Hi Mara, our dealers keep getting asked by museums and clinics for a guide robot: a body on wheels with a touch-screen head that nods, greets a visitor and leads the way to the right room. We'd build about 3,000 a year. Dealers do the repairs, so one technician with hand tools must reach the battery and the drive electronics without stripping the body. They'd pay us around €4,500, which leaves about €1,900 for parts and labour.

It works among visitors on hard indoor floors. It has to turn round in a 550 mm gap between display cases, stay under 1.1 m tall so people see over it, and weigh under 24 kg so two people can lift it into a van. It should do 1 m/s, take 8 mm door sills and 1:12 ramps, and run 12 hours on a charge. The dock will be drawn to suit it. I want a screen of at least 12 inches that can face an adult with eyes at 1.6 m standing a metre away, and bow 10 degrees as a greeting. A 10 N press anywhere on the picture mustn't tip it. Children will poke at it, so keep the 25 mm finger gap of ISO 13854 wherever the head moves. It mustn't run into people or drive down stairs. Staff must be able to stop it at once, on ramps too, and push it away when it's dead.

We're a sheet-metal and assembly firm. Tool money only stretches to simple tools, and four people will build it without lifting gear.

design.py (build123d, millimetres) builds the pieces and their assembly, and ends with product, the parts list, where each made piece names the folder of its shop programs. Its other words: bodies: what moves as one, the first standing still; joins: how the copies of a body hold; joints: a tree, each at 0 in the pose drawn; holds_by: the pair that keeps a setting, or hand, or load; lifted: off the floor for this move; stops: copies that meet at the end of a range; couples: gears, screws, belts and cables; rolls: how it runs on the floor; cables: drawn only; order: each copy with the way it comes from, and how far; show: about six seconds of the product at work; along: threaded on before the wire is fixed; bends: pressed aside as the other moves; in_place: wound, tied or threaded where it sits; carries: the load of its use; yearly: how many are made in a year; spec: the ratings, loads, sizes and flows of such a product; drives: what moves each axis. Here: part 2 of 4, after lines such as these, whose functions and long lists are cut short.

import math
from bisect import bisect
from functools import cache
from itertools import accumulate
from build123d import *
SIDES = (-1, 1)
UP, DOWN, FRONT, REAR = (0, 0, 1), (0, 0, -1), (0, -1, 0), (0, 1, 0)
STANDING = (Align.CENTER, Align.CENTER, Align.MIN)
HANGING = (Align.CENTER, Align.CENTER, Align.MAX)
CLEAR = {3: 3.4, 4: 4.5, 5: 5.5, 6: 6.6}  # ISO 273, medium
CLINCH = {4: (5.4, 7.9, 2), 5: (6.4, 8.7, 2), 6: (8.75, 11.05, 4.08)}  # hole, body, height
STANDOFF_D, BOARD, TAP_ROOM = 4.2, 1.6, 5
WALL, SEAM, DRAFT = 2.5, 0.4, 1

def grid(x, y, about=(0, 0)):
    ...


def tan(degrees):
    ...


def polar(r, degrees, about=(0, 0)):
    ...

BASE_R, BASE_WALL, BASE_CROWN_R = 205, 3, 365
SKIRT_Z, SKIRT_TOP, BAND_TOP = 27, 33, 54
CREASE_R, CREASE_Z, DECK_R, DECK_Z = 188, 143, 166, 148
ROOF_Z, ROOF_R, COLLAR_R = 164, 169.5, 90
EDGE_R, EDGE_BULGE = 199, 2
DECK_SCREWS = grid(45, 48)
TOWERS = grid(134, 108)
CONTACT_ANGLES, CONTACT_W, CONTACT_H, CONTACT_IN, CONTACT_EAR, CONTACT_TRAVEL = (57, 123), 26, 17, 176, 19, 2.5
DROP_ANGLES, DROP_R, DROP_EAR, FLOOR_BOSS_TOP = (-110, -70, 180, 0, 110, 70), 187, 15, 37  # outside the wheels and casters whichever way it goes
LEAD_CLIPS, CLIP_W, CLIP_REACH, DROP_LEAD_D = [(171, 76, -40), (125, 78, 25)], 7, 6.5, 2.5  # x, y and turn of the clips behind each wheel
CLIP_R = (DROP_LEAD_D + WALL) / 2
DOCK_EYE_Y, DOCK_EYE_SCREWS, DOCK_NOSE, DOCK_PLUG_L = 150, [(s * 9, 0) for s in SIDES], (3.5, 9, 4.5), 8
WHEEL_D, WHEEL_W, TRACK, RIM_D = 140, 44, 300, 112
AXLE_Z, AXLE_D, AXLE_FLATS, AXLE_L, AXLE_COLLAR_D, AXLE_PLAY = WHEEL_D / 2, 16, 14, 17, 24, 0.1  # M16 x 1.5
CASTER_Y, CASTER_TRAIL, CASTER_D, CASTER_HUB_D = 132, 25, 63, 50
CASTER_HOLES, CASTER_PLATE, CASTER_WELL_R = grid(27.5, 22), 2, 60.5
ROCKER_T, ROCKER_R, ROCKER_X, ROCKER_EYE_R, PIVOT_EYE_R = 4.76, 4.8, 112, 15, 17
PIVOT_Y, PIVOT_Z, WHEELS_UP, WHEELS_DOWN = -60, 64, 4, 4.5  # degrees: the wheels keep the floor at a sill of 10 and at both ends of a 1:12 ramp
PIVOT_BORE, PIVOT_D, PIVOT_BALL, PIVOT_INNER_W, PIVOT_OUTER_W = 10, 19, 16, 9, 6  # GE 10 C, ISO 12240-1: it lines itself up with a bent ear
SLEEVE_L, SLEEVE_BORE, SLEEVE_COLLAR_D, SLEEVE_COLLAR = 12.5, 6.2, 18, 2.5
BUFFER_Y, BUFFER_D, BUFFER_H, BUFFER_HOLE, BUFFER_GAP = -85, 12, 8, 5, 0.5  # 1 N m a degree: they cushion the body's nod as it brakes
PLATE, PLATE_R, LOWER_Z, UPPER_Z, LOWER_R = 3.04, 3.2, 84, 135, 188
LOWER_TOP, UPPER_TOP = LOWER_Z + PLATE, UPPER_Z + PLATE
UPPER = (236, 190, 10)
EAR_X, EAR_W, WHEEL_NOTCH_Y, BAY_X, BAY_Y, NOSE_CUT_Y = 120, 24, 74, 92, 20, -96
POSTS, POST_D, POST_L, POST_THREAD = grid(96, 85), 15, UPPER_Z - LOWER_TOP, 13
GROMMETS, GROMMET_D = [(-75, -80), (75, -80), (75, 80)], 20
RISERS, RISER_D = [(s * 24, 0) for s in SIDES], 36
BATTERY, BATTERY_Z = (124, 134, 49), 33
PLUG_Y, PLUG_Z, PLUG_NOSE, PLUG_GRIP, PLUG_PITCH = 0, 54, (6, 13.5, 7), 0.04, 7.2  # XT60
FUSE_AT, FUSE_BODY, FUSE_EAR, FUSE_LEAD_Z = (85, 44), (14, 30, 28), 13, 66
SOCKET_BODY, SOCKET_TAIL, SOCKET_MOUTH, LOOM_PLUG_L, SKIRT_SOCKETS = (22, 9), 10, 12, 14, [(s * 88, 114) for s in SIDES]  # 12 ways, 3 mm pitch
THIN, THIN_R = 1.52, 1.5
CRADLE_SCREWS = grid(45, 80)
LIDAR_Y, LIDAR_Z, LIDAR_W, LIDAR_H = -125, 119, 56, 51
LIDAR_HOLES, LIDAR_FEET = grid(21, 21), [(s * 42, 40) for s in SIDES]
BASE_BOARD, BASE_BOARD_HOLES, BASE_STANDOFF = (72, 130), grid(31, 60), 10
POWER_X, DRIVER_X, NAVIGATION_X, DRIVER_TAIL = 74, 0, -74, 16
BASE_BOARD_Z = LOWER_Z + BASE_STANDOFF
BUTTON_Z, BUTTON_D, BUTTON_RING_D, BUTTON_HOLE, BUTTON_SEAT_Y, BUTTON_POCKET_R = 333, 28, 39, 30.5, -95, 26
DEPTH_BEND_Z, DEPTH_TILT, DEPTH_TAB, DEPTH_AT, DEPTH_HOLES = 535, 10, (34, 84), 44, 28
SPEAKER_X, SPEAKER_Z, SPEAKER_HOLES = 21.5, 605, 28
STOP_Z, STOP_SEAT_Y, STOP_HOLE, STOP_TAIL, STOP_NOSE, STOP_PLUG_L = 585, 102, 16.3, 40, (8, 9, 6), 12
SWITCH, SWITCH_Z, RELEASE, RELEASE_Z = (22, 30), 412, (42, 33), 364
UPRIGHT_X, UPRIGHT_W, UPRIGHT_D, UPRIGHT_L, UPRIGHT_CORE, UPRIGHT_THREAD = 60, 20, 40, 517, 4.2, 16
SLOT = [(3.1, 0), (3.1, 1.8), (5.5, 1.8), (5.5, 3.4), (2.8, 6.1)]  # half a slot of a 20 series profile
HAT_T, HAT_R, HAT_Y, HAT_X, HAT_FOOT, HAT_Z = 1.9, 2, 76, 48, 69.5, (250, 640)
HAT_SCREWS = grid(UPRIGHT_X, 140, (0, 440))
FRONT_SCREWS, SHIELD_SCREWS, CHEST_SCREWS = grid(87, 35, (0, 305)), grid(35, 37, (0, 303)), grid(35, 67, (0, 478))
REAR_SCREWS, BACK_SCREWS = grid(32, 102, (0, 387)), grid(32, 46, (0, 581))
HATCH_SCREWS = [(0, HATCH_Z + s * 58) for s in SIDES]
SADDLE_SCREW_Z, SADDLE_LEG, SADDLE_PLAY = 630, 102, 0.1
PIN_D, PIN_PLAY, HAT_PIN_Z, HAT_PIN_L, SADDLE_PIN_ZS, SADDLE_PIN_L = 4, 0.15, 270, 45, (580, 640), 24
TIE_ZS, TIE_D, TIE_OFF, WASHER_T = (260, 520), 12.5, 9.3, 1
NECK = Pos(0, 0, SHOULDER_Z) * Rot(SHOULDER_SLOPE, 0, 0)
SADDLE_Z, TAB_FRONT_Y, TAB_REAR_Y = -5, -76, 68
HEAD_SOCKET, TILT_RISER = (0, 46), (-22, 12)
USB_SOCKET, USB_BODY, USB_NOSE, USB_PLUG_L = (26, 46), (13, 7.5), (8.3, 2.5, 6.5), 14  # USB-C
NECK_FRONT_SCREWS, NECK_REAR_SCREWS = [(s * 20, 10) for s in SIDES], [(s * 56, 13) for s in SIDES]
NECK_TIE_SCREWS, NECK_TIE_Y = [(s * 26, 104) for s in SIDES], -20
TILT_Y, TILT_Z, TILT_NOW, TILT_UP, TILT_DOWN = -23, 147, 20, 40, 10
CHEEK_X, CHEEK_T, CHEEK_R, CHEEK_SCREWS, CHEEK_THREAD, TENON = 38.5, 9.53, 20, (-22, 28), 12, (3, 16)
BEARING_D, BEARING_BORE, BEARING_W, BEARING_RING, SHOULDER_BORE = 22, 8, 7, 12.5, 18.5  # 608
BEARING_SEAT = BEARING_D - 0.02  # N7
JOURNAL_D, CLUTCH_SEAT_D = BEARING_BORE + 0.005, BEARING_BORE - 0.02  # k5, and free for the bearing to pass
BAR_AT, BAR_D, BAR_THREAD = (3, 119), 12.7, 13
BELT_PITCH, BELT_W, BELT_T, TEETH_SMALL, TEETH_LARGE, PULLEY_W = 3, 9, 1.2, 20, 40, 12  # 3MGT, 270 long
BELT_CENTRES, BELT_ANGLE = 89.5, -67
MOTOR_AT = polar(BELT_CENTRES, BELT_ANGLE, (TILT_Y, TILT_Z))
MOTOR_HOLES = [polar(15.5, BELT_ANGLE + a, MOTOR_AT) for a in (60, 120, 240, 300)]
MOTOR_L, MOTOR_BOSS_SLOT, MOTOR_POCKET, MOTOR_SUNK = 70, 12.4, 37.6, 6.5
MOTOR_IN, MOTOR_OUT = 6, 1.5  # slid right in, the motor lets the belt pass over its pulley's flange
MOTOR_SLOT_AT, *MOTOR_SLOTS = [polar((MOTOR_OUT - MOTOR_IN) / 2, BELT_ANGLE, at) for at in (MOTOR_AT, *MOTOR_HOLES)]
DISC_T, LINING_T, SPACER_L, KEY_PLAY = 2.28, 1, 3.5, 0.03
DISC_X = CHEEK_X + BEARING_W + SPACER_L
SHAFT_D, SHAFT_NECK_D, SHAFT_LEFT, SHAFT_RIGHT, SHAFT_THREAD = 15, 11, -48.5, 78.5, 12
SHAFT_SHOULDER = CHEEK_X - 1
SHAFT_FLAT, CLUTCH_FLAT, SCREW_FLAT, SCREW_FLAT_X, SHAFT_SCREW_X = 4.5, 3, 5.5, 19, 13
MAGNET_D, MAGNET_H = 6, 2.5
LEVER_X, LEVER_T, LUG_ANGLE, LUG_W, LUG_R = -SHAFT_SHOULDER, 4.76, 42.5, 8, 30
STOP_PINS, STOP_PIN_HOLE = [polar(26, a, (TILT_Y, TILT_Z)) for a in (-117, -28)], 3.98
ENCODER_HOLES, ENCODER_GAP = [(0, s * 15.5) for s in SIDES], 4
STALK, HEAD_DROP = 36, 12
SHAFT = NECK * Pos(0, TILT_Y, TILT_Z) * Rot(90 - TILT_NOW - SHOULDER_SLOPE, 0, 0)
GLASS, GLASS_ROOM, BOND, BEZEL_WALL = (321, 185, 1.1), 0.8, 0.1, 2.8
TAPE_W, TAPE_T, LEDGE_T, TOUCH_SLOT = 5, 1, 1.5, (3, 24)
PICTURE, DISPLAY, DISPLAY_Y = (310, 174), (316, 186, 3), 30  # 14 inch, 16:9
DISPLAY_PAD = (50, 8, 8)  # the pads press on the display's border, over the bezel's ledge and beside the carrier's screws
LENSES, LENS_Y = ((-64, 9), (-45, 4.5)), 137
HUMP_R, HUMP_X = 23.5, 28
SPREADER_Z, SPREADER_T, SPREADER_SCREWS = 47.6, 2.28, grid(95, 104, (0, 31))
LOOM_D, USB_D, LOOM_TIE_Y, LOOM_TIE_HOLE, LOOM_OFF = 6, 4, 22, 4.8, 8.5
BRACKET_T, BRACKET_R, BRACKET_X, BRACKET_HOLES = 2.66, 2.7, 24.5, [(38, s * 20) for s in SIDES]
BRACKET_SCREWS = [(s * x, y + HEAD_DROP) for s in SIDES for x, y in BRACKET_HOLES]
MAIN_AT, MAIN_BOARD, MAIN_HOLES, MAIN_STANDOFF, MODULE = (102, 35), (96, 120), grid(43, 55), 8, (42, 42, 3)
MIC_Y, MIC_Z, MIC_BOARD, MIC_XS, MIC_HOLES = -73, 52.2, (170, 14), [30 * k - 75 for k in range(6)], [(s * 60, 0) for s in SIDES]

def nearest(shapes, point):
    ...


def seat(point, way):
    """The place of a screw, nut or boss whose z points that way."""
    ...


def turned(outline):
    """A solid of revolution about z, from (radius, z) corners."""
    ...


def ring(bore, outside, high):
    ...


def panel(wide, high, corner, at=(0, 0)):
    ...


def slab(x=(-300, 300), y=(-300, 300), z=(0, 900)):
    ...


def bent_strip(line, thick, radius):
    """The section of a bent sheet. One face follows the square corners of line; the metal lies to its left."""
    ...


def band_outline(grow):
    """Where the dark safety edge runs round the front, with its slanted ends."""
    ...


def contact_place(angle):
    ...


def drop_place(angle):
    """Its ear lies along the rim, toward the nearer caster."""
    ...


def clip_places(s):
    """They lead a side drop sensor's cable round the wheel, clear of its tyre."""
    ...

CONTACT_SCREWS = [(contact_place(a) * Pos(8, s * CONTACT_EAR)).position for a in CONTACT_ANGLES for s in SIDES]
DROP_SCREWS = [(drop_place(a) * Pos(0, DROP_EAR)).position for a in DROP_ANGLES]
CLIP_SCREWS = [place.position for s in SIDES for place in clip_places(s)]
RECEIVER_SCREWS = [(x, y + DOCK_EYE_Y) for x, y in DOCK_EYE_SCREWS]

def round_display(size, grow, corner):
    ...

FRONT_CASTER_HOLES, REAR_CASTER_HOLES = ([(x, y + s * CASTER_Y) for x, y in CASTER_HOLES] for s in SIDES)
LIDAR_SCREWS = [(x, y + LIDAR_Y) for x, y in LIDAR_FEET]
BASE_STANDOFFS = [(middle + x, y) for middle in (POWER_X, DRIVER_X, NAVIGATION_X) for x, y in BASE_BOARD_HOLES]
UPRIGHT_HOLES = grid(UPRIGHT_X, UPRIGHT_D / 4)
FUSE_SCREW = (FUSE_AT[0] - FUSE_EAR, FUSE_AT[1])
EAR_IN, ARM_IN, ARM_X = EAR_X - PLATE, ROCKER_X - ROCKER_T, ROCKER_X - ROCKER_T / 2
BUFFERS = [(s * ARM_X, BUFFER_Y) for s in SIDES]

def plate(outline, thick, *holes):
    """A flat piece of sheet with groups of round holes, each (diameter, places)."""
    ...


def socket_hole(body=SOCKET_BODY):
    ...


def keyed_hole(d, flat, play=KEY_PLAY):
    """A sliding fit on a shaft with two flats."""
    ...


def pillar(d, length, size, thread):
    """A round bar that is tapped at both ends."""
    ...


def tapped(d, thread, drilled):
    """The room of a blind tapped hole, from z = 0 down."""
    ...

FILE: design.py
def make_battery_pad():
    return plate(panel(BATTERY[0] - 24, 20, 6), 3)


def make_lidar_bracket():
    """Hangs under the upper plate's front edge, clear of the rocker."""
    high, step = UPPER_Z - LIDAR_Z, -UPPER[1] / 2 - LIDAR_Y + THIN
    with BuildPart() as bracket:
        with BuildSketch(Plane.YZ):
            add(bent_strip([(-27, 0), (step, 0), (step, high), (48, high)], THIN, THIN_R))
        extrude(amount=50, both=True)
        with Locations(*LIDAR_FEET):
            Hole(CLEAR[4] / 2)
        with Locations(*LIDAR_HOLES):
            Hole(CLEAR[3] / 2)
    return bracket.part


# ---------------------------------------------------------------- column frame


def upright_section():
    """Outline and hollow of a 20 x 40 slotted profile."""
    x, y = UPRIGHT_W / 2, UPRIGHT_D / 2
    slot = [(-w, d) for w, d in SLOT] + SLOT[::-1]
    half = [(x - 1, -y), (x, 1 - y), *[(x - d, middle + w) for middle in (-y / 2, y / 2) for w, d in slot], (x, y - 1), (x - 1, y), *[(-w, y - d) for w, d in slot]]
    hollow = [(2.6, -6.1), (6.1, -2.6), (8.2, -2.6), (8.2, 2.6), (6.1, 2.6), (2.6, 6.1)]
    return half + [(-a, -b) for a, b in half], hollow + [(-a, -b) for a, b in hollow]


def make_upright():
    outline, hollow = upright_section()
    cores = [(0, s * UPRIGHT_D / 4) for s in SIDES]
    with BuildPart() as upright:
        with BuildSketch():
            Polygon(*outline, align=None)
            Polygon(*hollow, align=None, mode=Mode.SUBTRACT)
            with Locations(*cores):
                Circle(UPRIGHT_CORE / 2, mode=Mode.SUBTRACT)
        extrude(amount=UPRIGHT_L)
        with Locations(*cores):
            Cylinder(5 / 2, UPRIGHT_THREAD, align=STANDING, mode=Mode.SUBTRACT)
        with Locations(seat((0, 0, HAT_PIN_Z - UPPER_TOP), REAR), *[seat((0, 0, z - UPPER_TOP), (1, 0, 0)) for z in SADDLE_PIN_ZS]):
            Cylinder(PIN_D / 2, UPRIGHT_D, mode=Mode.SUBTRACT)
    return upright.part


def column_hat(side, foot):
    """A hat section on the uprights' front (-1) or rear (1) faces."""
    near, far, x = side * UPRIGHT_D / 2, side * (HAT_Y - HAT_T), HAT_X - HAT_T
    line = [(-foot, near), (-x, near), (-x, far), (x, far), (x, near), (foot, near)]
    with BuildPart() as hat:
        with BuildSketch(Plane.XY.offset(HAT_Z[0])):
            add(bent_strip(line[::side], HAT_T, HAT_R))
        extrude(amount=HAT_Z[1] - HAT_Z[0], dir=UP)
        with BuildSketch(Plane.XZ):
            with Locations(*HAT_SCREWS):
                Circle(CLEAR[5] / 2)
            with Locations(*[(s * UPRIGHT_X, HAT_PIN_Z) for s in SIDES]):  # the uprights' pins set its height
                SlotCenterToCenter(1.5, PIN_D + PIN_PLAY)
        extrude(amount=HAT_Y + 1, both=True, mode=Mode.SUBTRACT)
    return hat.part


# The depth camera stands on end on a tab of the chest bracket, and sees from 30 degrees over level to 50 under it; the frame's z is its line of sight
DEPTH_BEND = Pos(0, HAT_T + HAT_R - HAT_Y, DEPTH_BEND_Z)
DEPTH = DEPTH_BEND * Rot(90 + DEPTH_TILT, 0, 0) * Pos(0, -DEPTH_AT, HAT_R + HAT_T)
DEPTH_SCREWS = [(0, s * DEPTH_HOLES) for s in SIDES]
SPEAKER_SCREWS = grid(SPEAKER_X, SPEAKER_HOLES, (0, SPEAKER_Z))


def make_chest_bracket():
    wide, long = DEPTH_TAB
    with BuildSketch() as tab:
        with Locations((0, DEPTH_AT - long / 2)):
            Rectangle(wide, long)
        fillet(tab.vertices().group_by(Axis.Y)[0], 3)
    with BuildPart() as bracket:
        add(column_hat(-1, 93))
        with BuildSketch(Plane.XZ):
            # The feet stay wide only where they hold the front shell
            with Locations(*[(s * (HAT_FOOT + 20), 560) for s in SIDES]):
                RectangleRounded(40, 410, 6)
            for d, spots in ((3.9, FRONT_SCREWS + SHIELD_SCREWS + CHEST_SCREWS), (CLEAR[3], SPEAKER_SCREWS), (44, [(0, BUTTON_Z)]), (35, [(s * SPEAKER_X, SPEAKER_Z) for s in SIDES])):
                with Locations(*spots):
                    Circle(d / 2)
            with Locations((0, 283), (0, 400)):
                RectangleRounded(46, 40, 8)
            # The window from which the camera's tab is bent, with its reliefs
            with Locations((0, DEPTH_BEND_Z)):
                Rectangle(wide + 5, long + 6, align=(Align.CENTER, Align.MAX))
            with Locations(*[(s * (wide + 2.5) / 2, DEPTH_BEND_Z) for s in SIDES]):
                SlotOverall(6, 2.5, rotation=90)
        extrude(amount=HAT_Y + 1, mode=Mode.SUBTRACT)
        with BuildSketch(Plane.XY.offset(DEPTH_BEND_Z)), Locations((0, HAT_T / 2 - HAT_Y)):
            Rectangle(wide, HAT_T)
        revolve(axis=Axis(DEPTH_BEND.position, (1, 0, 0)), revolution_arc=DEPTH_TILT)
        add(plate(tab.sketch, HAT_T, (CLEAR[3], DEPTH_SCREWS), (14, [(0, 0)])).moved(DEPTH * Pos(0, 0, -HAT_T)))
    return bracket.part


def make_back_bracket():
    with BuildPart() as bracket:
        add(column_hat(1, HAT_FOOT))
        with BuildSketch(Plane.XZ):
            for d, spots in ((CLINCH[4][0], REAR_SCREWS + BACK_SCREWS + HATCH_SCREWS), (40, [(0, STOP_Z)])):
                with Locations(*spots):
                    Circle(d / 2)
            for (wide, high), z in ((SWITCH, SWITCH_Z), (RELEASE, RELEASE_Z)):
                with Locations((0, z)):
                    Rectangle(wide + 0.2, high + 0.2)
            with Locations((0, 288), (0, 510)):
                RectangleRounded(42, 52, 8)
        extrude(amount=-HAT_Y - 1, mode=Mode.SUBTRACT)
    return bracket.part


SADDLE_X = UPRIGHT_X + UPRIGHT_W / 2 + SADDLE_PLAY
SADDLE_SCREWS = [(s * (SADDLE_X + PLATE), k * UPRIGHT_D / 4, SADDLE_SCREW_Z) for s in SIDES for k in SIDES]
CHEEK_MIDDLES = [s * (CHEEK_X + CHEEK_T / 2) for s in SIDES]


def saddle_fork():
    """The slot in the saddle's legs. Its end rests on the upper pins, and the lower ones set the slope."""
    (low, high), half = SADDLE_PIN_ZS, (PIN_D + PIN_PLAY) / 2
    end = high - PIN_PLAY / 2
    with BuildPart() as fork:
        with BuildSketch(Plane.YZ):
            side = [(half + 8, low - 20), (half, low - 4), (half, end)]
            Polygon(*side, *[(-y, z) for y, z in side[::-1]], align=None)
            with Locations((0, end)):
                Circle(half)
        extrude(amount=SADDLE_X + 2 * PLATE, both=True)
    return fork.part


def make_top_plate():
    """A saddle over the uprights that carries the tilt unit; its tabs hold the neck covers."""
    x, under, front, rear = SADDLE_X, SADDLE_Z - PLATE, TAB_FRONT_Y + PLATE, TAB_REAR_Y - PLATE
    with BuildPart() as saddle:
        with BuildSketch(Plane.XY.offset(under)):
            half = [(32, front + 5), (x - 5, -52), (x - 5, rear - 5)]
            Polygon(*half, *[(-a, b) for a, b in half[::-1]], align=None)
        extrude(amount=PLATE)
        with BuildSketch(Plane.XZ.offset(-26)):
            add(bent_strip([(-x, -SADDLE_LEG), (-x, under), (x, under), (x, -SADDLE_LEG)], PLATE, PLATE_R))
        extrude(amount=66, dir=FRONT)
        add(saddle_fork().moved(NECK.inverse()), mode=Mode.SUBTRACT)
        with BuildSketch(Plane.YZ):
            add(bent_strip([(0, SADDLE_Z), (front, SADDLE_Z), (front, 18)], PLATE, PLATE_R))
        extrude(amount=32, both=True)
        with BuildSketch(*[Plane.YZ.offset(a) for a, z in NECK_REAR_SCREWS]):
            add(bent_strip([(rear, 21), (rear, SADDLE_Z), (0, SADDLE_Z)], PLATE, PLATE_R))
        extrude(amount=9, both=True)
        with BuildSketch():
            with Locations(TILT_RISER):
                Circle(GROMMET_D / 2)
            for at, body in ((HEAD_SOCKET, SOCKET_BODY), (USB_SOCKET, USB_BODY)):
                with Locations(at):
                    add(socket_hole(body))
            with Locations(*[(a, b) for a in CHEEK_MIDDLES for b in CHEEK_SCREWS]):
                Circle(CLEAR[5] / 2)
            with Locations(*[(a, TENON[0]) for a in CHEEK_MIDDLES]):
                Rectangle(CHEEK_T + 0.3, TENON[1] + 0.3)
        extrude(amount=-12, mode=Mode.SUBTRACT)
        for d, places in ((3.9, [seat((a, front, z), REAR) for a, z in NECK_FRONT_SCREWS]), (CLINCH[4][0], [seat((a, rear, z), REAR) for a, z in NECK_REAR_SCREWS]),
                          (CLEAR[5], [NECK.inverse() * seat(p, (1, 0, 0)) for p in SADDLE_SCREWS])):
            with Locations(*places):
                Cylinder(d / 2, 10, mode=Mode.SUBTRACT)
    return saddle.part


# ---------------------------------------------------------------- tilt unit and head frame


def cheek_blank(side):
    """A cheek of the yoke with its bearing seat. x, y are the neck's y, z; the face toward the other cheek is the top of the left one (-1)."""
    front, apex = TILT_Y - CHEEK_R, TILT_Z + CHEEK_R / tan(15)
    tenon = [(TENON[0] + s * TENON[1] / 2, SADDLE_Z - drop) for s, drop in ((-1, 0), (-1, PLATE - 0.2), (1, PLATE - 0.2), (1, 0))]
    corners = [(40, apex - (40 - front) / tan(30)), (front, 134), (-25, 76)]
    with BuildPart() as cheek:
        with BuildSketch() as outline:
            Polygon((-34, SADDLE_Z), *tenon, (40, SADDLE_Z), corners[0], (front, apex), *corners[1:], align=None)
            fillet([nearest(outline.vertices(), p) for p in ((front, apex), *corners)], CHEEK_R)
            with Locations((3, 29)):
                RectangleRounded(46, 22, 8, mode=Mode.SUBTRACT)
            with Locations(BAR_AT):
                Circle(CLEAR[5] / 2, mode=Mode.SUBTRACT)
        extrude(amount=CHEEK_T)
        with Locations(seat((TILT_Y, TILT_Z, 0), DOWN) if side > 0 else Pos(TILT_Y, TILT_Z, CHEEK_T)):
            r = BEARING_SEAT / 2
            add(turned([(0, 0), (r + 0.4, 0), (r, -0.4), (r, -BEARING_W), (SHOULDER_BORE / 2, -BEARING_W), (SHOULDER_BORE / 2, -CHEEK_T), (0, -CHEEK_T)]), mode=Mode.SUBTRACT)
        with Locations(*[seat((y, SADDLE_Z, CHEEK_T / 2), FRONT) for y in CHEEK_SCREWS]):
            add(tapped(5, CHEEK_THREAD, 15.5), mode=Mode.SUBTRACT)
    return cheek.part


def make_drive_cheek():
    with BuildPart() as cheek:
        add(cheek_blank(1))
        with BuildSketch():  # slots, along which the motor tightens the belt
            with Locations(MOTOR_SLOT_AT):
                SlotCenterToCenter(MOTOR_IN + MOTOR_OUT, MOTOR_BOSS_SLOT, rotation=BELT_ANGLE)
            with Locations(*MOTOR_SLOTS):
                SlotCenterToCenter(MOTOR_IN + MOTOR_OUT, CLEAR[3], rotation=BELT_ANGLE)
        extrude(amount=CHEEK_T, mode=Mode.SUBTRACT)
        with BuildSketch(), Locations(MOTOR_SLOT_AT):  # the pocket brings the motor's bearing near the belt
            SlotCenterToCenter(MOTOR_IN + MOTOR_OUT, MOTOR_POCKET, rotation=BELT_ANGLE)
        extrude(amount=MOTOR_SUNK, mode=Mode.SUBTRACT)
    return cheek.part


def make_sensor_cheek():
    with BuildPart() as cheek:
        add(cheek_blank(-1))
        with Locations(*STOP_PINS):
            Hole(STOP_PIN_HOLE / 2)
        with Locations(*[(TILT_Y + y, TILT_Z + z) for y, z in ENCODER_HOLES]):
            Hole(3 / 2)
        with Locations((6, 68)):
            Hole(17)
    return cheek.part


def make_tie_bar():
    """Ties the cheeks together under their bearings."""
    return pillar(BAR_D, 2 * CHEEK_X, 5, BAR_THREAD)


def shaft_outline():
    """(radius, x) along the tilt shaft, from the sensor's end to the clutch's."""
    journal, neck, body, free = JOURNAL_D / 2, SHAFT_NECK_D / 2, SHAFT_D / 2, CLUTCH_SEAT_D / 2
    left = [(journal - 0.3, SHAFT_LEFT), (journal, SHAFT_LEFT + 0.3), (journal, -CHEEK_X), (neck - 0.3, -CHEEK_X), (neck, 0.3 - CHEEK_X), (neck, LEVER_X), (body - 0.3, LEVER_X), (body, LEVER_X + 0.3)]
    right = [(body, SHAFT_SHOULDER - 0.3), (body - 0.3, SHAFT_SHOULDER), (neck, SHAFT_SHOULDER), (neck, CHEEK_X - 0.3), (neck - 0.3, CHEEK_X), (journal, CHEEK_X), (journal, CHEEK_X + BEARING_W),
             (free, CHEEK_X + BEARING_W + 0.5), (free, SHAFT_RIGHT - 0.7), (free - 0.7, SHAFT_RIGHT)]
    return left + right


# Flats of the tilt shaft, by the side they lie on: from x, to x, distance from the axis
CLUTCH_FLATS = (DISC_X - 0.5, SHAFT_RIGHT + 6, CLUTCH_FLAT)
FLATS = {1: {"head bracket and stop lever": (-CHEEK_X - 1, HUMP_X + 1, SHAFT_FLAT), "clutch discs": CLUTCH_FLATS},
         -1: {"stop lever": (-CHEEK_X - 6, LEVER_X + LEVER_T, SHAFT_FLAT), "screw heads": (-SCREW_FLAT_X, SCREW_FLAT_X, SCREW_FLAT), "clutch discs": CLUTCH_FLATS}}


def make_tilt_shaft():
    with BuildPart() as shaft:
        with BuildSketch():
            Polygon((SHAFT_LEFT, 0), (SHAFT_RIGHT, 0), *[(x, r) for r, x in shaft_outline()[::-1]], align=None)
        revolve(axis=Axis.X)
        add([slab((x0, x1), z=sorted((side * z, side * 20))) for side, flats in FLATS.items() for x0, x1, z in flats.values()], mode=Mode.SUBTRACT)
        with Locations(*[(s * SHAFT_SCREW_X, 0) for s in SIDES]):
            Hole(4.2 / 2)
        with Locations(seat((SHAFT_LEFT, 0, 0), (1, 0, 0))):
            Cylinder(MAGNET_D / 2 + 0.05, MAGNET_H, align=STANDING, mode=Mode.SUBTRACT)
    return shaft.part


def make_clutch_disc():
    with BuildSketch() as outline:
        Circle(15)
        add(keyed_hole(BEARING_BORE, CLUTCH_FLAT), mode=Mode.SUBTRACT)
    return plate(outline.sketch, DISC_T)


def make_stop_lever():
    """Its lug meets a stop pad 1.6 degrees past each end of the range."""
    with BuildSketch() as outline:
        Circle(16)
        with Locations(polar(LUG_R / 2, 180 + LUG_ANGLE)):
            RectangleRounded(LUG_R, LUG_W, 1.5, rotation=LUG_ANGLE)
        fillet([v for v in outline.vertices() if abs(math.hypot(v.X, v.Y) - 16) < 0.01 and v.Y < -1], 3)
        add(keyed_hole(SHAFT_D, SHAFT_FLAT), mode=Mode.SUBTRACT)
    return plate(outline.sketch, LEVER_T)


def make_head_bracket():
    """Two of these, back to back, reach from the shaft's flat up the stalk to the carrier."""
    foot, x = STALK + SPREADER_Z - SPREADER_T, BRACKET_X - BRACKET_T
    web = SHAFT_FLAT + BRACKET_T
    with BuildPart() as bracket:
        with BuildSketch(Plane.XZ):
            add(bent_strip([(46, foot), (x, foot), (x, web), (1, web)], BRACKET_T, BRACKET_R))
        extrude(amount=30, both=True)
        with BuildSketch(Plane.YZ):
            half = [(11, 0), (11, 12), (18, 33), (18, foot - 12), (28, foot - 6), (28, foot + 5)]
            Polygon(*half, *[(-y, z) for y, z in half[::-1]], align=None)
        extrude(amount=50, both=True, mode=Mode.INTERSECT)
        with Locations(*BRACKET_HOLES):
            Hole(CLEAR[4] / 2)
        with Locations((SHAFT_SCREW_X, 0)):
            Hole(CLINCH[4][0] / 2)
    return bracket.part


MAIN_STANDOFFS = [(MAIN_AT[0] + x, MAIN_AT[1] + y) for x, y in MAIN_HOLES]


def make_head_carrier():
    """Clamps the display, carries the main board and spreads its heat."""
    with BuildSketch() as outline:
        with Locations((0, DISPLAY_Y)):
            RectangleRounded(DISPLAY[0] - 6, DISPLAY[1] + 2, 6)
        with Locations(*[(x, y) for x, y in SPREADER_SCREWS]):
            RectangleRounded(24, 14, 5)
        with Locations(*[(x, DISPLAY_Y + 1) for x, y in SPREADER_SCREWS[::2]]):
            Rectangle(24, 208)
        with Locations((-105, 70), (-105, -10)):
            RectangleRounded(64, 56, 10, mode=Mode.SUBTRACT)
        with Locations((MAIN_AT[0], -45)):
            RectangleRounded(56, 14, 5, mode=Mode.SUBTRACT)
    return plate(outline.sketch, SPREADER_T, (3.3, SPREADER_SCREWS), (CLINCH[4][0], BRACKET_SCREWS), (STANDOFF_D, MAIN_STANDOFFS), (LOOM_TIE_HOLE, [(0, LOOM_TIE_Y)]))


def make_display_pad():
    return plate(panel(*DISPLAY_PAD[:2], 3), DISPLAY_PAD[2])


# ---------------------------------------------------------------- circuit boards

ENCODER_BOARD, ENCODER_DROP = (22, 52), 6.5
# Where the plugs sit on each board
SOCKETS = {
    "power": {"J1": (-25, 17), "J2": (-25, -30), "J3": (16, 56), "J4": (-28, 38), "J5": (-26, -4), "J6": (-2, -58), "J7": (-15, 56)},
    "driver": {"J1": (24, -8), "J2": (17, -43), "J3": (-17, -43), "J4": (31, 14), "J5": (-31, 14), "J6": (-15, 59), "J7": (0, -53)},
    "navigation": {"J1": (10, -58), "J2": (8, 58), "J3": (-15, -58), "J4": (28, 14), "J5": (28, -4), "J6": (28, -22), "J7": (28, 32), "J8": (-30, 45), "J9": (-30, 27), "J10": (28, 47)},
    "main": {"J1": (-44, 44), "J2": (-44, 33), "J3": (-44, 22.5), "J4": (-44, 11.5), "J5": (0, -55), "J6": (-20, 56), "J7": (-24, -56), "J8": (26, 55), "J9": (43, -5)},
    "microphone": {"J1": (29, 0)},
    "encoder": {"J1": (0, -28.5)},
}


def board(size, holes, corner=3, at=(0, 0), hole=3.2):
    return plate(panel(*size, corner, at), BOARD, (hole, holes))


def make_power_board():
    return board(BASE_BOARD, BASE_BOARD_HOLES)


def make_driver_board():
    return board((BASE_BOARD[0], BASE_BOARD[1] + DRIVER_TAIL), BASE_BOARD_HOLES, at=(0, -DRIVER_TAIL / 2))


def make_navigation_board():
    return board(BASE_BOARD, BASE_BOARD_HOLES)


def make_main_board():
    return board(MAIN_BOARD, MAIN_HOLES)


def make_microphone_board():
    return plate(panel(*MIC_BOARD, 3), BOARD, (2.5, MIC_HOLES), (0.5, [(x, 0) for x in MIC_XS]), (7, [(0, 0)]))


def make_encoder_board():
    return board(ENCODER_BOARD, ENCODER_HOLES, 5, (0, -ENCODER_DROP))


# ---------------------------------------------------------------- bought parts


def screw(outline, d, length, key, deep):
    with BuildPart() as piece:
        add(turned([(0, -length), (0.38 * d, -length), (d / 2, 0.12 * d - length), (d / 2, 0), *outline]))
        with BuildSketch(Plane.XY.offset(outline[-1][1])):
            RegularPolygon(key / 2, 6, major_radius=False)
        extrude(amount=-deep, mode=Mode.SUBTRACT)
    return piece.part


@cache
def cap_screw(d, length):
    head, key = {3: (5.5, 2.5), 4: (7, 3), 5: (8.5, 4), 6: (10, 5)}[d]
    return screw([(head / 2, 0), (head / 2, 0.9 * d), (0.45 * head, d), (0, d)], d, length, key, d / 2)


@cache
def button_screw(d, length):
    head, key = {3: (5.7, 2), 4: (7.6, 2.5), 5: (9.5, 3), 6: (10.5, 4)}[d]
    return screw([(head / 2, 0), (head / 2, 0.08 * d), (0.44 * head, 0.26 * d), (0.34 * head, 0.43 * d), (0.22 * head, 0.55 * d), (0, 0.55 * d)], d, length, key, 0.3 * d)


@cache
def washer_screw():
    """M5 x 8 with a captive washer; z = 0 is the washer's underside."""
    with BuildPart() as piece:
        add(button_screw(5, 8).moved(Pos(0, 0, WASHER_T)))
        Cylinder(5, WASHER_T, align=STANDING)
    return piece.part


@cache
def tapping_screw(d, length):
    r, high = 0.95 * d, 0.83 * d
    with BuildPart() as piece:
        add(turned([(0, -length), (0.1 * d, -length), (d / 2, 0.8 * d - length), (d / 2, 0), (r, 0), (r, 0.58 * high), (0.65 * r, high), (0, high)]))
        with Locations(Pos(0, 0, high), Pos(0, 0, high) * Rot(0, 0, 90)):
            Box(d, 0.2 * d, 0.5 * high, align=HANGING, mode=Mode.SUBTRACT)
    return piece.part


@cache
def clinch_nut(d):
    hole, body, high = CLINCH[d]
    return turned([(d / 2, -0.9), (hole / 2, -0.9), (hole / 2, 0), (body / 2, 0), (body / 2, high), (d / 2, high)])


def hex_nut(d, across, high):
    with BuildPart() as nut:
        with BuildSketch():
            RegularPolygon(across / 2, 6, major_radius=False)
            Circle(d / 2, mode=Mode.SUBTRACT)
        extrude(amount=high)
    return nut.part


def slot_nut():
    """M5, for the 6 mm slot; z = 0 is the profile's face and the slot runs along y. Its sprung ball keeps it where it is put."""
    half = [(2.9, -0.5), (2.9, -1.8), (5, -1.8), (5, -3.5), (3.6, -4.9)]
    with BuildPart() as nut:
        with BuildSketch(Plane.XZ.offset(3)):
            Polygon(*half, *[(-x, z) for x, z in half[::-1]], align=None)
        extrude(amount=8, both=True)
        with Locations((0, -7.5, 1.5 - SLOT[-1][1])):
            Sphere(1.5)
        Hole(5 / 2)
    return nut.part


def disc_spring(bore, outside, thick, high):
    """As fitted, with its wide end on z = 0."""
    return turned([(bore / 2, high - thick), (outside / 2, 0), (outside / 2, thick), (bore / 2, high)])


def lock_nut():
    """M8 x 1, with its nylon ring."""
    with BuildPart() as nut:
        add(hex_nut(8, 13, 6.8))
        add(turned([(4, 6.8), (6.1, 6.8), (6.1, 8.3), (5.2, 9.2), (4, 9.2)]))
    return nut.part


def pivot_inner_ring():
    with BuildPart() as inner:
        Sphere(PIVOT_BALL / 2)
        Cylinder(PIVOT_BALL, PIVOT_INNER_W, mode=Mode.INTERSECT)
        Hole(PIVOT_BORE / 2)
    return inner.part


def pivot_outer_ring():
    with BuildPart() as outer:
        Cylinder(PIVOT_D / 2, PIVOT_OUTER_W)
        chamfer(outer.edges().filter_by(GeomType.CIRCLE), 0.3)
        Sphere(PIVOT_BALL / 2 + 0.02, mode=Mode.SUBTRACT)
    return outer.part


def buffer():
    """Hangs from z = 0 by its barbed stem."""
    r, stem = BUFFER_D / 2, BUFFER_HOLE / 2
    return turned([(0, -BUFFER_H), (r - 1, -BUFFER_H), (r, 1 - BUFFER_H), (r, 0), (stem, 0), (stem, PLATE), (stem + 0.7, PLATE), (stem - 0.8, PLATE + 3), (0, PLATE + 3)])


def spring_pin(length):
    r = PIN_D / 2
    return turned([(r - 0.8, 0), (r - 0.3, 0), (r, 0.7), (r, length - 0.7), (r - 0.3, length), (r - 0.8, length)])


def cable_tie():
    """Drawn tight on its push mount; z = 0 is the profile's face and the slot runs along y."""
    half = [(0.9, 0), (0.9, -4.2), (2.4, -4.2), (3.6, -1.8), (3, -1.8), (3, 0), (6, 0), (6, 2.4)]
    with BuildPart() as tie:
        with BuildSketch(Plane.XZ):
            Polygon(*half, *[(-x, z) for x, z in half[::-1]], align=None)
        extrude(amount=4, both=True)
        with Locations(seat((0, -2.5, TIE_OFF), REAR)):
            add(ring(TIE_D, TIE_D + 2.4, 5))
    return tie.part


def loom_tie():
    """Drawn tight on its push mount; z = 0 is the sheet's face and the loom runs along y."""
    r = LOOM_TIE_HOLE / 2
    with BuildPart() as tie:
        add(turned([(0, -SPREADER_T - 2.5), (r - 0.8, -SPREADER_T - 2.5), (r + 0.5, -SPREADER_T), (r - 0.1, -SPREADER_T), (r - 0.1, 0), (6, 0), (3, 2.8), (0, 2.8)]))
        with Locations(seat((0, -2, LOOM_OFF), REAR)):
            add(ring(LOOM_D + USB_D, LOOM_D + USB_D + 2.4, 4))
    return tie.part


def grommet(hole):
    r = hole / 2
    return turned([(r - 2.5, -2), (r + 0.2, -2), (r + 1, 0), (r, 0), (r, PLATE), (r + 2, PLATE), (r + 2, PLATE + 2), (r - 2.5, PLATE + 2)])


def block(size, corner, *holes):
    """A plain housing on z = 0, with blind holes (diameter, depth, places) in that face."""
    with BuildPart() as piece:
        extrude(panel(size[0], size[1], corner), amount=size[2])
        for d, deep, spots in holes:
            with Locations(*spots):
                Cylinder(d / 2, deep, align=STANDING, mode=Mode.SUBTRACT)
    return piece.part


HUB_BEARING_Z, AXLE_SHOULDER = (-20, 10), ROCKER_X - TRACK / 2
AXLE_END = AXLE_SHOULDER - AXLE_L


def hub_stator():
    """Hollow axle with the 27-slot stator; z = 0 is the wheel's middle and -z is inboard."""
    collar, outboard = AXLE_COLLAR_D / 2, -WHEEL_W / 2 - 1
    with BuildPart() as stator:
        add(turned([(0, 20), (8.5, 20), (8.5, 10), (11, 10), (11, 3), (27, 3), (27, 11), (47.5, 11), (47.5, -11), (27, -11), (27, -3), (11, -3), (11, -10), (8.5, -10), (8.5, outboard), (collar, outboard),
                    (collar, AXLE_SHOULDER), (AXLE_D / 2, AXLE_SHOULDER), (AXLE_D / 2, AXLE_END + 1), (AXLE_D / 2 - 1, AXLE_END), (4, AXLE_END), (4, -5), (0, -5)][::-1]))
        with PolarLocations(46.5, 27):
            Box(4, 3, 22, mode=Mode.SUBTRACT)
        add(ring(62, 86, 32).moved(Pos(0, 0, -16)))
        with Locations(*[(s * (AXLE_FLATS / 2 + 2), 0, AXLE_SHOULDER) for s in SIDES]):
            Box(4, 20, 40, align=HANGING, mode=Mode.SUBTRACT)
    return stator.part


def hub_rotor():
    """Rim with the magnets, and both side covers."""
    w, r = WHEEL_W / 2, RIM_D / 2
    return turned([(0, w), (0, w - 1.5), (17.5, w - 1.5), (17.5, 10), (21, 10), (21, w - 3), (51, w - 3), (51, 12), (48, 12), (48, -12), (51, -12), (51, 3 - w), (21, 3 - w), (21, -10), (17.5, -10),
                   (17.5, 1.5 - w), (9.5, 1.5 - w), (9.5, -w), (r, -w), (r, w)])


def tyre(bore, outside, wide, edge):
    with BuildPart() as piece:
        Cylinder(outside / 2, wide)
        fillet(piece.edges().filter_by(GeomType.CIRCLE), edge)
        Hole(bore / 2)
    return piece.part


CASTER_AXLE = (CASTER_TRAIL, 0, CASTER_D / 2 - LOWER_Z)


def caster_plate():
    """Top plate, upper race and king pin; z = 0 is the face that is bolted on."""
    with BuildPart() as top:
        add(plate(panel(70, 58, 6), CASTER_PLATE, (CLEAR[5], CASTER_HOLES)).moved(Pos(0, 0, -CASTER_PLATE)))
        add(turned([(0, -CASTER_PLATE), (0, -15), (10, -15), (10, -12.1), (5, -12.1), (5, -6), (20, -6), (22, -CASTER_PLATE)]))
    return top.part

def caster_fork():
    x, _, z = CASTER_AXLE
    with BuildPart() as fork:
        add(ring(10.1, 44, 6).moved(Pos(0, 0, -12)))
        with BuildSketch(*[Plane.XZ.offset(s * 14) for s in SIDES]):
            Polygon((-15, -11), (x - 8, z - 4), (x + 9, z + 1), (15, -11), align=None)
            with Locations((x, z)):
                Circle(9.2)
        extrude(amount=1, both=True)
        with Locations(seat(CASTER_AXLE, REAR)):
            add(turned([(0, -16.5), (6, -16.5), (6, -12.2), (4, -12.2), (4, 12.2), (6, 12.2), (6, 16.5), (0, 16.5)]))
    return fork.part


def caster_wheel():
    r = CASTER_HUB_D / 2
    with BuildPart() as wheel:
        add(turned([(4.04, -12), (9, -12), (11, -10), (r - 6, -10), (r - 4, -11.5), (r, -11.5), (r, 11.5), (r - 4, 11.5), (r - 6, 10), (11, 10), (9, 12), (4.04, 12)]))
        add(tyre(CASTER_HUB_D, CASTER_D, 23, 4))
    return wheel.part


def lidar():
    with BuildPart() as scanner:
        add(block((LIDAR_W, LIDAR_W, 22), 6, (3, 7, LIDAR_HOLES)))
        Cylinder(LIDAR_W / 2 - 1, LIDAR_H, align=STANDING)
        fillet(scanner.edges().group_by(Axis.Z)[-1], 3)
        with Locations(*LIDAR_HOLES):
            Cylinder(3 / 2, 7, align=STANDING, mode=Mode.SUBTRACT)
    return scanner.part


def charging_contact():
    ear = FLOOR_BOSS_TOP - SKIRT_TOP - 0.2
    with BuildPart() as holder:
        Box(BASE_R - CONTACT_IN, CONTACT_W, CONTACT_H, align=(Align.MIN, Align.CENTER, Align.MIN))
        with Locations(Pos(BASE_R - CONTACT_IN, 0, CONTACT_H / 2) * Rot(0, -90, 0)):
            Box(10.2, 18.2, 6 + CONTACT_TRAVEL, align=STANDING, mode=Mode.SUBTRACT)
        add(plate(panel(10, 2 * CONTACT_EAR + 9, 3, (8, 0)), WALL, (3.3, [(8, s * CONTACT_EAR) for s in SIDES])).moved(Pos(0, 0, ear)))
    return holder.part


def drop_sensor():
    """Looks down through the floor; z = 0 is its boss's top."""
    with BuildPart() as sensor:
        add(plate(panel(10, 20, 3, (0, 10)), WALL, (3.3, [(0, DROP_EAR)])))
        with Locations((0, 0, 2.5)):
            Box(14, 20, 14)
    return sensor.part


def lead_clip():
    """Drawn shut on its lead, which runs along x; z = 0 is its boss's top."""
    with BuildPart() as clip:
        with BuildSketch(Plane.YZ):
            with Locations((-CLIP_W / 2, 0)):
                Rectangle(CLIP_W / 2 + CLIP_REACH, WALL, align=(Align.MIN, Align.MIN))
            with Locations((CLIP_REACH, CLIP_R)):
                Circle(CLIP_R)
                Circle(DROP_LEAD_D / 2, mode=Mode.SUBTRACT)
        extrude(amount=CLIP_W / 2, both=True)
        Hole(3.3 / 2)
    return clip.part


def safety_edge():
    """Bent round the skirt, with its ends cut on the slant."""
    with BuildPart() as edge:
        with BuildSketch(Plane.XZ):
            with BuildLine():
                Polyline((BASE_R - 0.7, BAND_TOP), (EDGE_R - 0.3, BAND_TOP), (EDGE_R, SKIRT_TOP), (BASE_R, SKIRT_TOP))
                SagittaArc((BASE_R, SKIRT_TOP), (BASE_R - 0.7, BAND_TOP), -EDGE_BULGE)
            make_face()
        revolve(axis=Axis.Z)
        add(band_outline(0), mode=Mode.INTERSECT)
    return edge.part


def depth_camera():
    with BuildPart() as camera:
        add(block((24, 76, 14), 6, (3, 7, DEPTH_SCREWS)))
        with Locations((0, -25, 14), (0, -6, 14), (0, 25, 14)):
            Cylinder(5, 1, align=STANDING)
    return camera.part


def speaker():
    """A 40 mm driver in its closed box; z = 0 is the front."""
    with BuildPart() as box:
        add(block((41, 68, 46), 5, (3, 7, [(0, s * SPEAKER_HOLES) for s in SIDES])))
        add(turned([(0, 0), (16.5, 0), (6, 6), (0, 4)]), mode=Mode.SUBTRACT)
    return box.part


def lit_button_body():
    """z = 0 is the panel's face."""
    r, ring_r = BUTTON_D / 2 + 0.1, BUTTON_RING_D / 2
    return turned([(0, -32), (12, -32), (12, -16), (15, -16), (15, 0), (ring_r, 0), (ring_r, 1.5), (ring_r - 3, 4), (r, 4), (r, -1.5), (0, -1.5)])


def lit_button_cap():
    r = BUTTON_D / 2
    return turned([(0, 0), (r, 0), (r, 4), (r - 1, 4.8), (0, 5.2)])


def keyed_nose(size, grow=0.0):
    """The nose of a small plug, from z = 0 down. A cut corner keys it."""
    x, y = (size[0] + grow) / 2, (size[1] + grow) / 2
    with BuildPart() as nose:
        with BuildSketch():
            Polygon((-x, -y), (x, -y), (x, y - 1.2), (x - 1.2, y), (-x, y), align=None)
        extrude(amount=-size[2])
    return nose.part


def small_plug(nose, long):
    with BuildPart() as plug:
        add(block((nose[0] + 2.5, nose[1] + 2, long), 1))
        add(keyed_nose(nose, PLUG_GRIP))
    return plug.part


DOCK_SOCKET, STOP_SOCKET = Rot(180, 0, 0), Pos(0, 0, -STOP_TAIL) * Rot(180, 0, 0)


def dock_receiver():
    """z = 0 is the face that is screwed on, with its socket."""
    with BuildPart() as receiver:
        add(block((26, 16, 11), 3, (3, 7, DOCK_EYE_SCREWS)))
        add(keyed_nose(DOCK_NOSE).moved(DOCK_SOCKET), mode=Mode.SUBTRACT)
    return receiver.part


def stop_button_body():
    with BuildPart() as body:
        add(turned([(0, -STOP_TAIL), (7.5, -STOP_TAIL), (7.5, -14), (8, -14), (8, 0), (11, 0), (11, 7), (6.05, 7), (6.05, -4), (0, -4)]))
        add(keyed_nose(STOP_NOSE).moved(STOP_SOCKET), mode=Mode.SUBTRACT)
    return body.part


def stop_button_knob():
    return turned([(0, 0), (6, 0), (6, 11), (16, 11), (16, 16), (13, 19), (7, 20.6), (0, 21)])


def rocker_switch(wide, high):
    y = high / 2
    with BuildPart() as switch:
        Box(wide, high, 22, align=HANGING)
        Box(wide + 4, high + 3, 2.5, align=STANDING)
        with BuildSketch(Plane.YZ):  # catches behind the panel
            Polygon((-y - 0.6, -HAT_T), (-y, -HAT_T - 5), (y, -HAT_T - 5), (y + 0.6, -HAT_T), align=None)
        extrude(amount=4, both=True)
        with Locations(Pos(0, 0, 2.5) * Rot(10, 0, 0)):
            Box(wide - 3, high - 5, 6)
    return switch.part


def fuse_holder():
    """Hangs from z = 0 by its ear; cap and fuse pull off downward."""
    with BuildPart() as holder:
        add(block(FUSE_BODY, 3).moved(Pos(0, 0, -FUSE_BODY[2])))
        add(plate(panel(20, 12, 4, (4 - FUSE_EAR, 0)), WALL, (CLEAR[4], [(-FUSE_EAR, 0)])).moved(Pos(0, 0, -WALL)))
    return holder.part


def plug_nose(grow):
    """Two cut corners key it."""
    x, y = SOCKET_BODY[0] / 2 - 1.5 + grow, SOCKET_BODY[1] / 2 - 1.6 + grow
    with BuildPart() as nose:
        with BuildSketch(Plane.XY.offset(SOCKET_MOUTH)):
            Polygon((-x, y), (-x, 1.5 - y), (1.5 - x, -y), (x - 1.5, -y), (x, 1.5 - y), (x, y), align=None)
        extrude(amount=8 + grow, dir=DOWN)
    return nose.part


def snap_in(body):
    """A socket's housing; z = 0 is the plate's face on the side of the leads, and the mouth looks along z."""
    x, y = body[0] / 2, body[1] / 2
    with BuildPart() as housing:
        add(block((*body, SOCKET_TAIL + SOCKET_MOUTH), 0.5).moved(Pos(0, 0, -SOCKET_TAIL)))
        Box(2 * x + 6, 2 * y - 2, 1.5, align=HANGING)
        with BuildSketch(Plane.XZ):  # catches beyond the plate
            Polygon((-x - 0.6, PLATE), (x + 0.6, PLATE), (x, PLATE + 4), (-x, PLATE + 4), align=None)
        extrude(amount=2.5, both=True)
    return housing.part


def panel_socket():
    y = SOCKET_BODY[1] / 2
    with BuildPart() as socket:
        add(snap_in(SOCKET_BODY))
        add(plug_nose(0.05), mode=Mode.SUBTRACT)
        add(slab((-3, 3), (y - 0.7, y), (SOCKET_MOUTH - 5.2, SOCKET_MOUTH - 3)), mode=Mode.SUBTRACT)
    return socket.part


def usb_nose(grow):
    with BuildPart() as nose:
        with BuildSketch(Plane.XY.offset(SOCKET_MOUTH)):
            SlotOverall(USB_NOSE[0] + grow, USB_NOSE[1] + grow)
        extrude(amount=-USB_NOSE[2])
    return nose.part


def usb_socket():
    with BuildPart() as socket:
        add(snap_in(USB_BODY))
        add(usb_nose(0), mode=Mode.SUBTRACT)
    return socket.part


def usb_plug():
    """As it sits in its socket."""
    with BuildPart() as plug:
        add(block((12, 6.5, USB_PLUG_L), 2.5).moved(Pos(0, 0, SOCKET_MOUTH)))
        add(usb_nose(PLUG_GRIP))
    return plug.part


def loom_plug():
    """As it sits in its socket, with its latch and the hood that grips the cable."""
    y, z = SOCKET_BODY[1] / 2, SOCKET_MOUTH
    with BuildPart() as plug:
        add(block((*SOCKET_BODY, LOOM_PLUG_L), 1).moved(Pos(0, 0, z)))
        add(plug_nose(0))
        with BuildSketch(Plane.YZ):
            Polygon((y, z + 9), (y, z + 7), (y + 0.3, z + 7), (y + 0.3, z - 3), (y - 0.6, z - 3), (y + 0.3, z - 5), (y + 1.3, z - 5), (y + 1.3, z + 9), align=None)
        extrude(amount=2.5, both=True)
    return plug.part


def gearmotor():
    """37 mm gear head and motor; z = 0 is the mounting face."""
    with BuildPart() as motor:
        add(turned([(0, -MOTOR_L), (14, -MOTOR_L), (16.5, 4 - MOTOR_L), (16.5, -28), (18.5, -28), (18.5, 0), (6, 0), (6, 6), (3.03, 6), (3.03, -10), (0, -10)]))
        with Locations(*[(y - MOTOR_AT[0], z - MOTOR_AT[1]) for y, z in MOTOR_HOLES]):
            Cylinder(3 / 2, 6, align=HANGING, mode=Mode.SUBTRACT)
    return motor.part


def gearmotor_shaft():
    with BuildPart() as shaft:
        add(turned([(0, -10), (3, -10), (3, 26.5), (2.5, 27), (0, 27)]))
        add(slab(y=(2.5, 5), z=(12, 40)), mode=Mode.SUBTRACT)
    return shaft.part


def pulley_r(teeth):
    return teeth * BELT_PITCH / (2 * math.pi) - 0.38


def pulley(teeth, bore, flange):
    r = pulley_r(teeth)
    with BuildPart() as wheel:
        Cylinder(r, PULLEY_W, align=STANDING)
        with PolarLocations(r - 0.3, teeth):
            Cylinder(0.9, PULLEY_W, align=STANDING, mode=Mode.SUBTRACT)
        with Locations((0, 0, 0), (0, 0, PULLEY_W - 1)):
            Cylinder(r + flange, 1, align=STANDING)
        Hole(bore / 2)
    return wheel.part


def motor_pulley():
    with BuildPart() as wheel:
        add(pulley(TEETH_SMALL, 6, 2.5))
        add(ring(6, 15, 6.5).moved(Pos(0, 0, PULLEY_W)))
        with Locations(seat((0, 0, PULLEY_W + 3.3), REAR)):
            Cylinder(3 / 2, 10, align=STANDING, mode=Mode.SUBTRACT)
    return wheel.part


def belt_loop(grow):
    large, small = pulley_r(TEETH_LARGE) + grow, pulley_r(TEETH_SMALL) + grow
    wrap = math.degrees(math.acos((large - small) / BELT_CENTRES))
    with BuildSketch() as loop:
        Circle(large)
        with Locations((BELT_CENTRES, 0)):
            Circle(small)
        Polygon(polar(large, -wrap), polar(small, -wrap, (BELT_CENTRES, 0)), polar(small, wrap, (BELT_CENTRES, 0)), polar(large, wrap), align=None)
    return loop.sketch


def belt():
    with BuildPart() as band:
        extrude(belt_loop(BELT_T) - belt_loop(0.01), amount=BELT_W)
    return band.part


def encoder_magnet():
    with BuildPart() as disc:
        Cylinder(MAGNET_D / 2, MAGNET_H, align=STANDING)
        chamfer(disc.edges().filter_by(GeomType.CIRCLE), 0.2)
    return disc.part


def glass_tape():
    with BuildSketch() as frame:
        add(round_display(GLASS, 0, 1.5))
        add(round_display(GLASS, -TAPE_W, 1), mode=Mode.SUBTRACT)
    return plate(frame.sketch, TAPE_T)


def head_camera():
    """Two cameras on one carrier; z = 0 lies on the bezel's back."""
    middle = (LENSES[0][0] + LENSES[1][0]) / 2
    with BuildPart() as camera:
        extrude(panel(42, 14, 2, (middle, 0)), amount=-5)
        for x, d in LENSES:
            with Locations((x, 0)):
                Cylinder(d / 2 - 0.3, BEZEL_WALL - 0.3, align=STANDING)
    return camera.part


BATTERY_SOCKET = Pos(BATTERY[0] / 2, PLUG_Y, PLUG_Z - BATTERY_Z) * Rot(0, 90, 0)


def battery_plug():
    """z = 0 is the pack's side."""
    with BuildPart() as plug:
        add(block((8, 16, 9), 1.5))
        add(block((PLUG_NOSE[0] + PLUG_GRIP, PLUG_NOSE[1] + PLUG_GRIP, PLUG_NOSE[2]), 1).moved(Pos(0, 0, -PLUG_NOSE[2])))
        with Locations(*[(0, s * PLUG_PITCH / 2) for s in SIDES]):
            Hole(3.6 / 2)
    return plug.part


def battery():
    with BuildPart() as pack:
        Box(*BATTERY, align=STANDING)
        fillet(pack.edges(), 3)
        add(block(PLUG_NOSE, 1).moved(BATTERY_SOCKET * Pos(0, 0, -PLUG_NOSE[2])), mode=Mode.SUBTRACT)
    return pack.part


# ---------------------------------------------------------------- where the copies sit


def level(spots, z, way=UP):
    return [seat((x, y, z), way) for x, y in spots]


def upright_face(spots, y, way):
    return [seat((x, y, z), way) for x, z in spots]


def within(frame, places):
    return [frame * place for place in places]


def on_pivot(x, way=1):
    """On both sides of the rocker's pivot, with z outward (1) or inward (-1)."""
    return [seat((s * x, PIVOT_Y, PIVOT_Z), (s * way, 0, 0)) for s in SIDES]


def across(x, at=(TILT_Y, TILT_Z), way=1):
    """On the tilt unit, with z along the tilt axis."""
    return NECK * Location(Plane.YZ.offset(x)) * Pos(*at) * Rot(0, 90 - 90 * way, 0)


def on_shaft(x, way=1):
    return SHAFT * Location(Plane.YZ.offset(x)) * Rot(0, 90 - 90 * way, 0)


WHEELS = [Pos(s * TRACK / 2, 0, AXLE_Z) * Rot(0, 90 * s, 0) for s in SIDES]
CASTERS = [Pos(0, s * CASTER_Y, LOWER_Z) * Rot(0, 0, 90 - 90 * s) for s in SIDES]
CASTER_WHEELS = [place * seat(CASTER_AXLE, REAR) for place in CASTERS]
PANEL_SOCKETS = [Pos(x, y, LOWER_TOP) * Rot(180, 0, 0) for x, y in SKIRT_SOCKETS] + [NECK * Pos(*HEAD_SOCKET, SADDLE_Z - PLATE)]
LIT_BUTTON, STOP_BUTTON = seat((0, BUTTON_SEAT_Y, BUTTON_Z), FRONT), seat((0, STOP_SEAT_Y, STOP_Z), REAR)
USB, DOCK_EYE = NECK * Pos(*USB_SOCKET, SADDLE_Z - PLATE), Pos(0, DOCK_EYE_Y, ROOF_Z) * Rot(180, 0, 0)
FACING_FRONT, FACING_REAR = Rot(90, 0, 0), Rot(-90, 0, 0)
CHEEK_OUT, MOTOR_X = CHEEK_X + CHEEK_T, CHEEK_X + MOTOR_SUNK
ENCODER_X = -CHEEK_OUT - ENCODER_GAP - BOARD
ENCODER_SCREWS = [(TILT_Y + y, TILT_Z + z) for y, z in ENCODER_HOLES]
MAIN_Z, SPREADER_BACK = SPREADER_Z - MAIN_STANDOFF - BOARD, SPREADER_Z - SPREADER_T
MODULE_AT, ANTENNA_AT = (MAIN_AT[0] + 6, MAIN_AT[1]), (45, 136)
HAT_FACE, UPRIGHT_INSIDE = UPRIGHT_D / 2, UPRIGHT_X - UPRIGHT_W / 2

AT = {
    "Hub bearing": [place * Pos(0, 0, z) for place in WHEELS for z in HUB_BEARING_Z],
    "Axle nut": [place * Pos(0, 0, AXLE_SHOULDER - ROCKER_T) * Rot(180, 0, 0) for place in WHEELS],
    "Pivot outer ring": on_pivot(ARM_X),
    "Pivot inner ring": on_pivot(ARM_X),
    "Pivot sleeve": on_pivot(EAR_IN, -1),
    "Pivot screw": on_pivot(EAR_IN - SLEEVE_L, -1),
    "Pivot nut": on_pivot(EAR_X),
    "Buffer": level(BUFFERS, LOWER_Z),
    "Caster nut": level(REAR_CASTER_HOLES, LOWER_TOP),
    "Front caster screw": level(FRONT_CASTER_HOLES, LOWER_Z - CASTER_PLATE, DOWN),
    "Rear caster screw": level(REAR_CASTER_HOLES, LOWER_Z - CASTER_PLATE, DOWN),
    "Chassis nut": level([*TOWERS, *CRADLE_SCREWS, FUSE_SCREW], LOWER_TOP),
    "Cradle screw": level(CRADLE_SCREWS, LOWER_Z - THIN, DOWN),
    "Fuse screw": level([FUSE_SCREW], LOWER_Z - WALL, DOWN),
    "Panel socket": PANEL_SOCKETS,
    "Loom plug": PANEL_SOCKETS,
    "Lidar screw": level([(x, y + LIDAR_Y) for x, y in LIDAR_HOLES], LIDAR_Z - THIN, DOWN),
    "Lidar nut": level(LIDAR_SCREWS, UPPER_TOP),
    "Lidar bracket screw": level(LIDAR_SCREWS, UPPER_Z - THIN, DOWN),
    "Base standoff": level(BASE_STANDOFFS, LOWER_Z),
    "Base board screw": level(BASE_STANDOFFS, BASE_BOARD_Z + BOARD),
    "Grommet": level(GROMMETS, LOWER_Z) + within(NECK, level([TILT_RISER], SADDLE_Z - PLATE)),
    "Riser grommet": level(RISERS, UPPER_Z),
    "Post": level(POSTS, LOWER_TOP),
    "Post foot screw": level(POSTS, LOWER_Z, DOWN),
    "Post head screw": level(POSTS, UPPER_TOP),
    "Upright": [Pos(s * UPRIGHT_X, 0, UPPER_TOP) for s in SIDES],
    "Upright screw": level(UPRIGHT_HOLES, UPPER_Z, DOWN),
    "Bracket pin": [seat((s * UPRIGHT_X, HAT_PIN_L / 2, HAT_PIN_Z), FRONT) for s in SIDES],
    "Saddle pin": [seat((s * UPRIGHT_INSIDE, 0, z), (s, 0, 0)) for s in SIDES for z in SADDLE_PIN_ZS],
    "Deck nut": level(DECK_SCREWS, UPPER_Z, DOWN),
    "Deck screw": level(DECK_SCREWS, DECK_Z + WALL),
    "Skirt screw": level(TOWERS, LOWER_Z - WALL, DOWN),
    "Charging contact": [contact_place(a) for a in CONTACT_ANGLES],
    "Contact pad": [contact_place(a) * Pos(BASE_R - CONTACT_IN - 6, 0, CONTACT_H / 2) * Rot(0, 90, 0) for a in CONTACT_ANGLES],
    "Drop sensor": [drop_place(a) for a in DROP_ANGLES],
    "Floor screw": level([(p.X, p.Y) for p in CONTACT_SCREWS + DROP_SCREWS], FLOOR_BOSS_TOP + WALL),
    "Lead clip": [place for s in SIDES for place in clip_places(s)],
    "Clip screw": level([(p.X, p.Y) for p in CLIP_SCREWS], FLOOR_BOSS_TOP + WALL),
    "Receiver screw": level(RECEIVER_SCREWS, ROOF_Z + WALL),
    "Slot nut": [Pos(x, s * HAT_FACE, z) * turn for s, turn in ((-1, FACING_FRONT), (1, FACING_REAR)) for x, z in HAT_SCREWS]
    + [Pos(x - math.copysign(PLATE + SADDLE_PLAY, x), y, z) * Rot(0, 0, math.copysign(90, x)) * FACING_FRONT for x, y, z in SADDLE_SCREWS],
    "Cable tie": [Pos(s * UPRIGHT_INSIDE, UPRIGHT_D / 4, z) * Rot(0, 0, -90 * s) * FACING_FRONT for s in SIDES for z in TIE_ZS],
    "Chest bracket screw": upright_face(HAT_SCREWS, -HAT_FACE - HAT_T, FRONT),
    "Back bracket screw": upright_face(HAT_SCREWS, HAT_FACE + HAT_T, REAR),
    "Top plate screw": [seat(p, (p[0], 0, 0)) for p in SADDLE_SCREWS],
    "Speaker": [Pos(s * SPEAKER_X, HAT_T - HAT_Y, SPEAKER_Z) * FACING_REAR for s in SIDES],
    "Speaker screw": upright_face(SPEAKER_SCREWS, -HAT_Y, FRONT),
    "Camera screw": within(DEPTH, level(DEPTH_SCREWS, -HAT_T, DOWN)),
    "Front shell screw": upright_face(FRONT_SCREWS, -HAT_FACE, REAR),
    "Shield screw": upright_face(SHIELD_SCREWS + CHEST_SCREWS, HAT_T - HAT_Y, REAR),
    "Back nut": upright_face(REAR_SCREWS + BACK_SCREWS + HATCH_SCREWS, HAT_Y - HAT_T, FRONT),
    "Back screw": upright_face(REAR_SCREWS + BACK_SCREWS + HATCH_SCREWS, HAT_Y + 2, REAR),
    "Neck nut": within(NECK, upright_face(NECK_REAR_SCREWS, TAB_REAR_Y - PLATE, FRONT)),
    "Neck front screw": within(NECK, upright_face(NECK_FRONT_SCREWS, TAB_FRONT_Y + PLATE, REAR)),
    "Neck rear screw": within(NECK, upright_face(NECK_REAR_SCREWS, TAB_REAR_Y + 2, REAR)),
    "Neck tie screw": within(NECK, upright_face(NECK_TIE_SCREWS, NECK_TIE_Y + 2, REAR)),
    "Cheek screw": within(NECK, level([(x, y) for x in CHEEK_MIDDLES for y in CHEEK_SCREWS], SADDLE_Z - PLATE, DOWN)),
    "Bearing outer ring": [across(s * CHEEK_X, way=s) for s in SIDES],
    "Bearing inner ring": [across(s * CHEEK_X, way=s) for s in SIDES],
    "Tie bar screw": [across(s * CHEEK_OUT, BAR_AT, s) for s in SIDES],
    "Stop pin": [across(-CHEEK_OUT, at) for at in STOP_PINS],
    "Stop pad": [across(-CHEEK_X, at) for at in STOP_PINS],
    "Motor screw": [across(CHEEK_OUT, at) for at in MOTOR_HOLES],
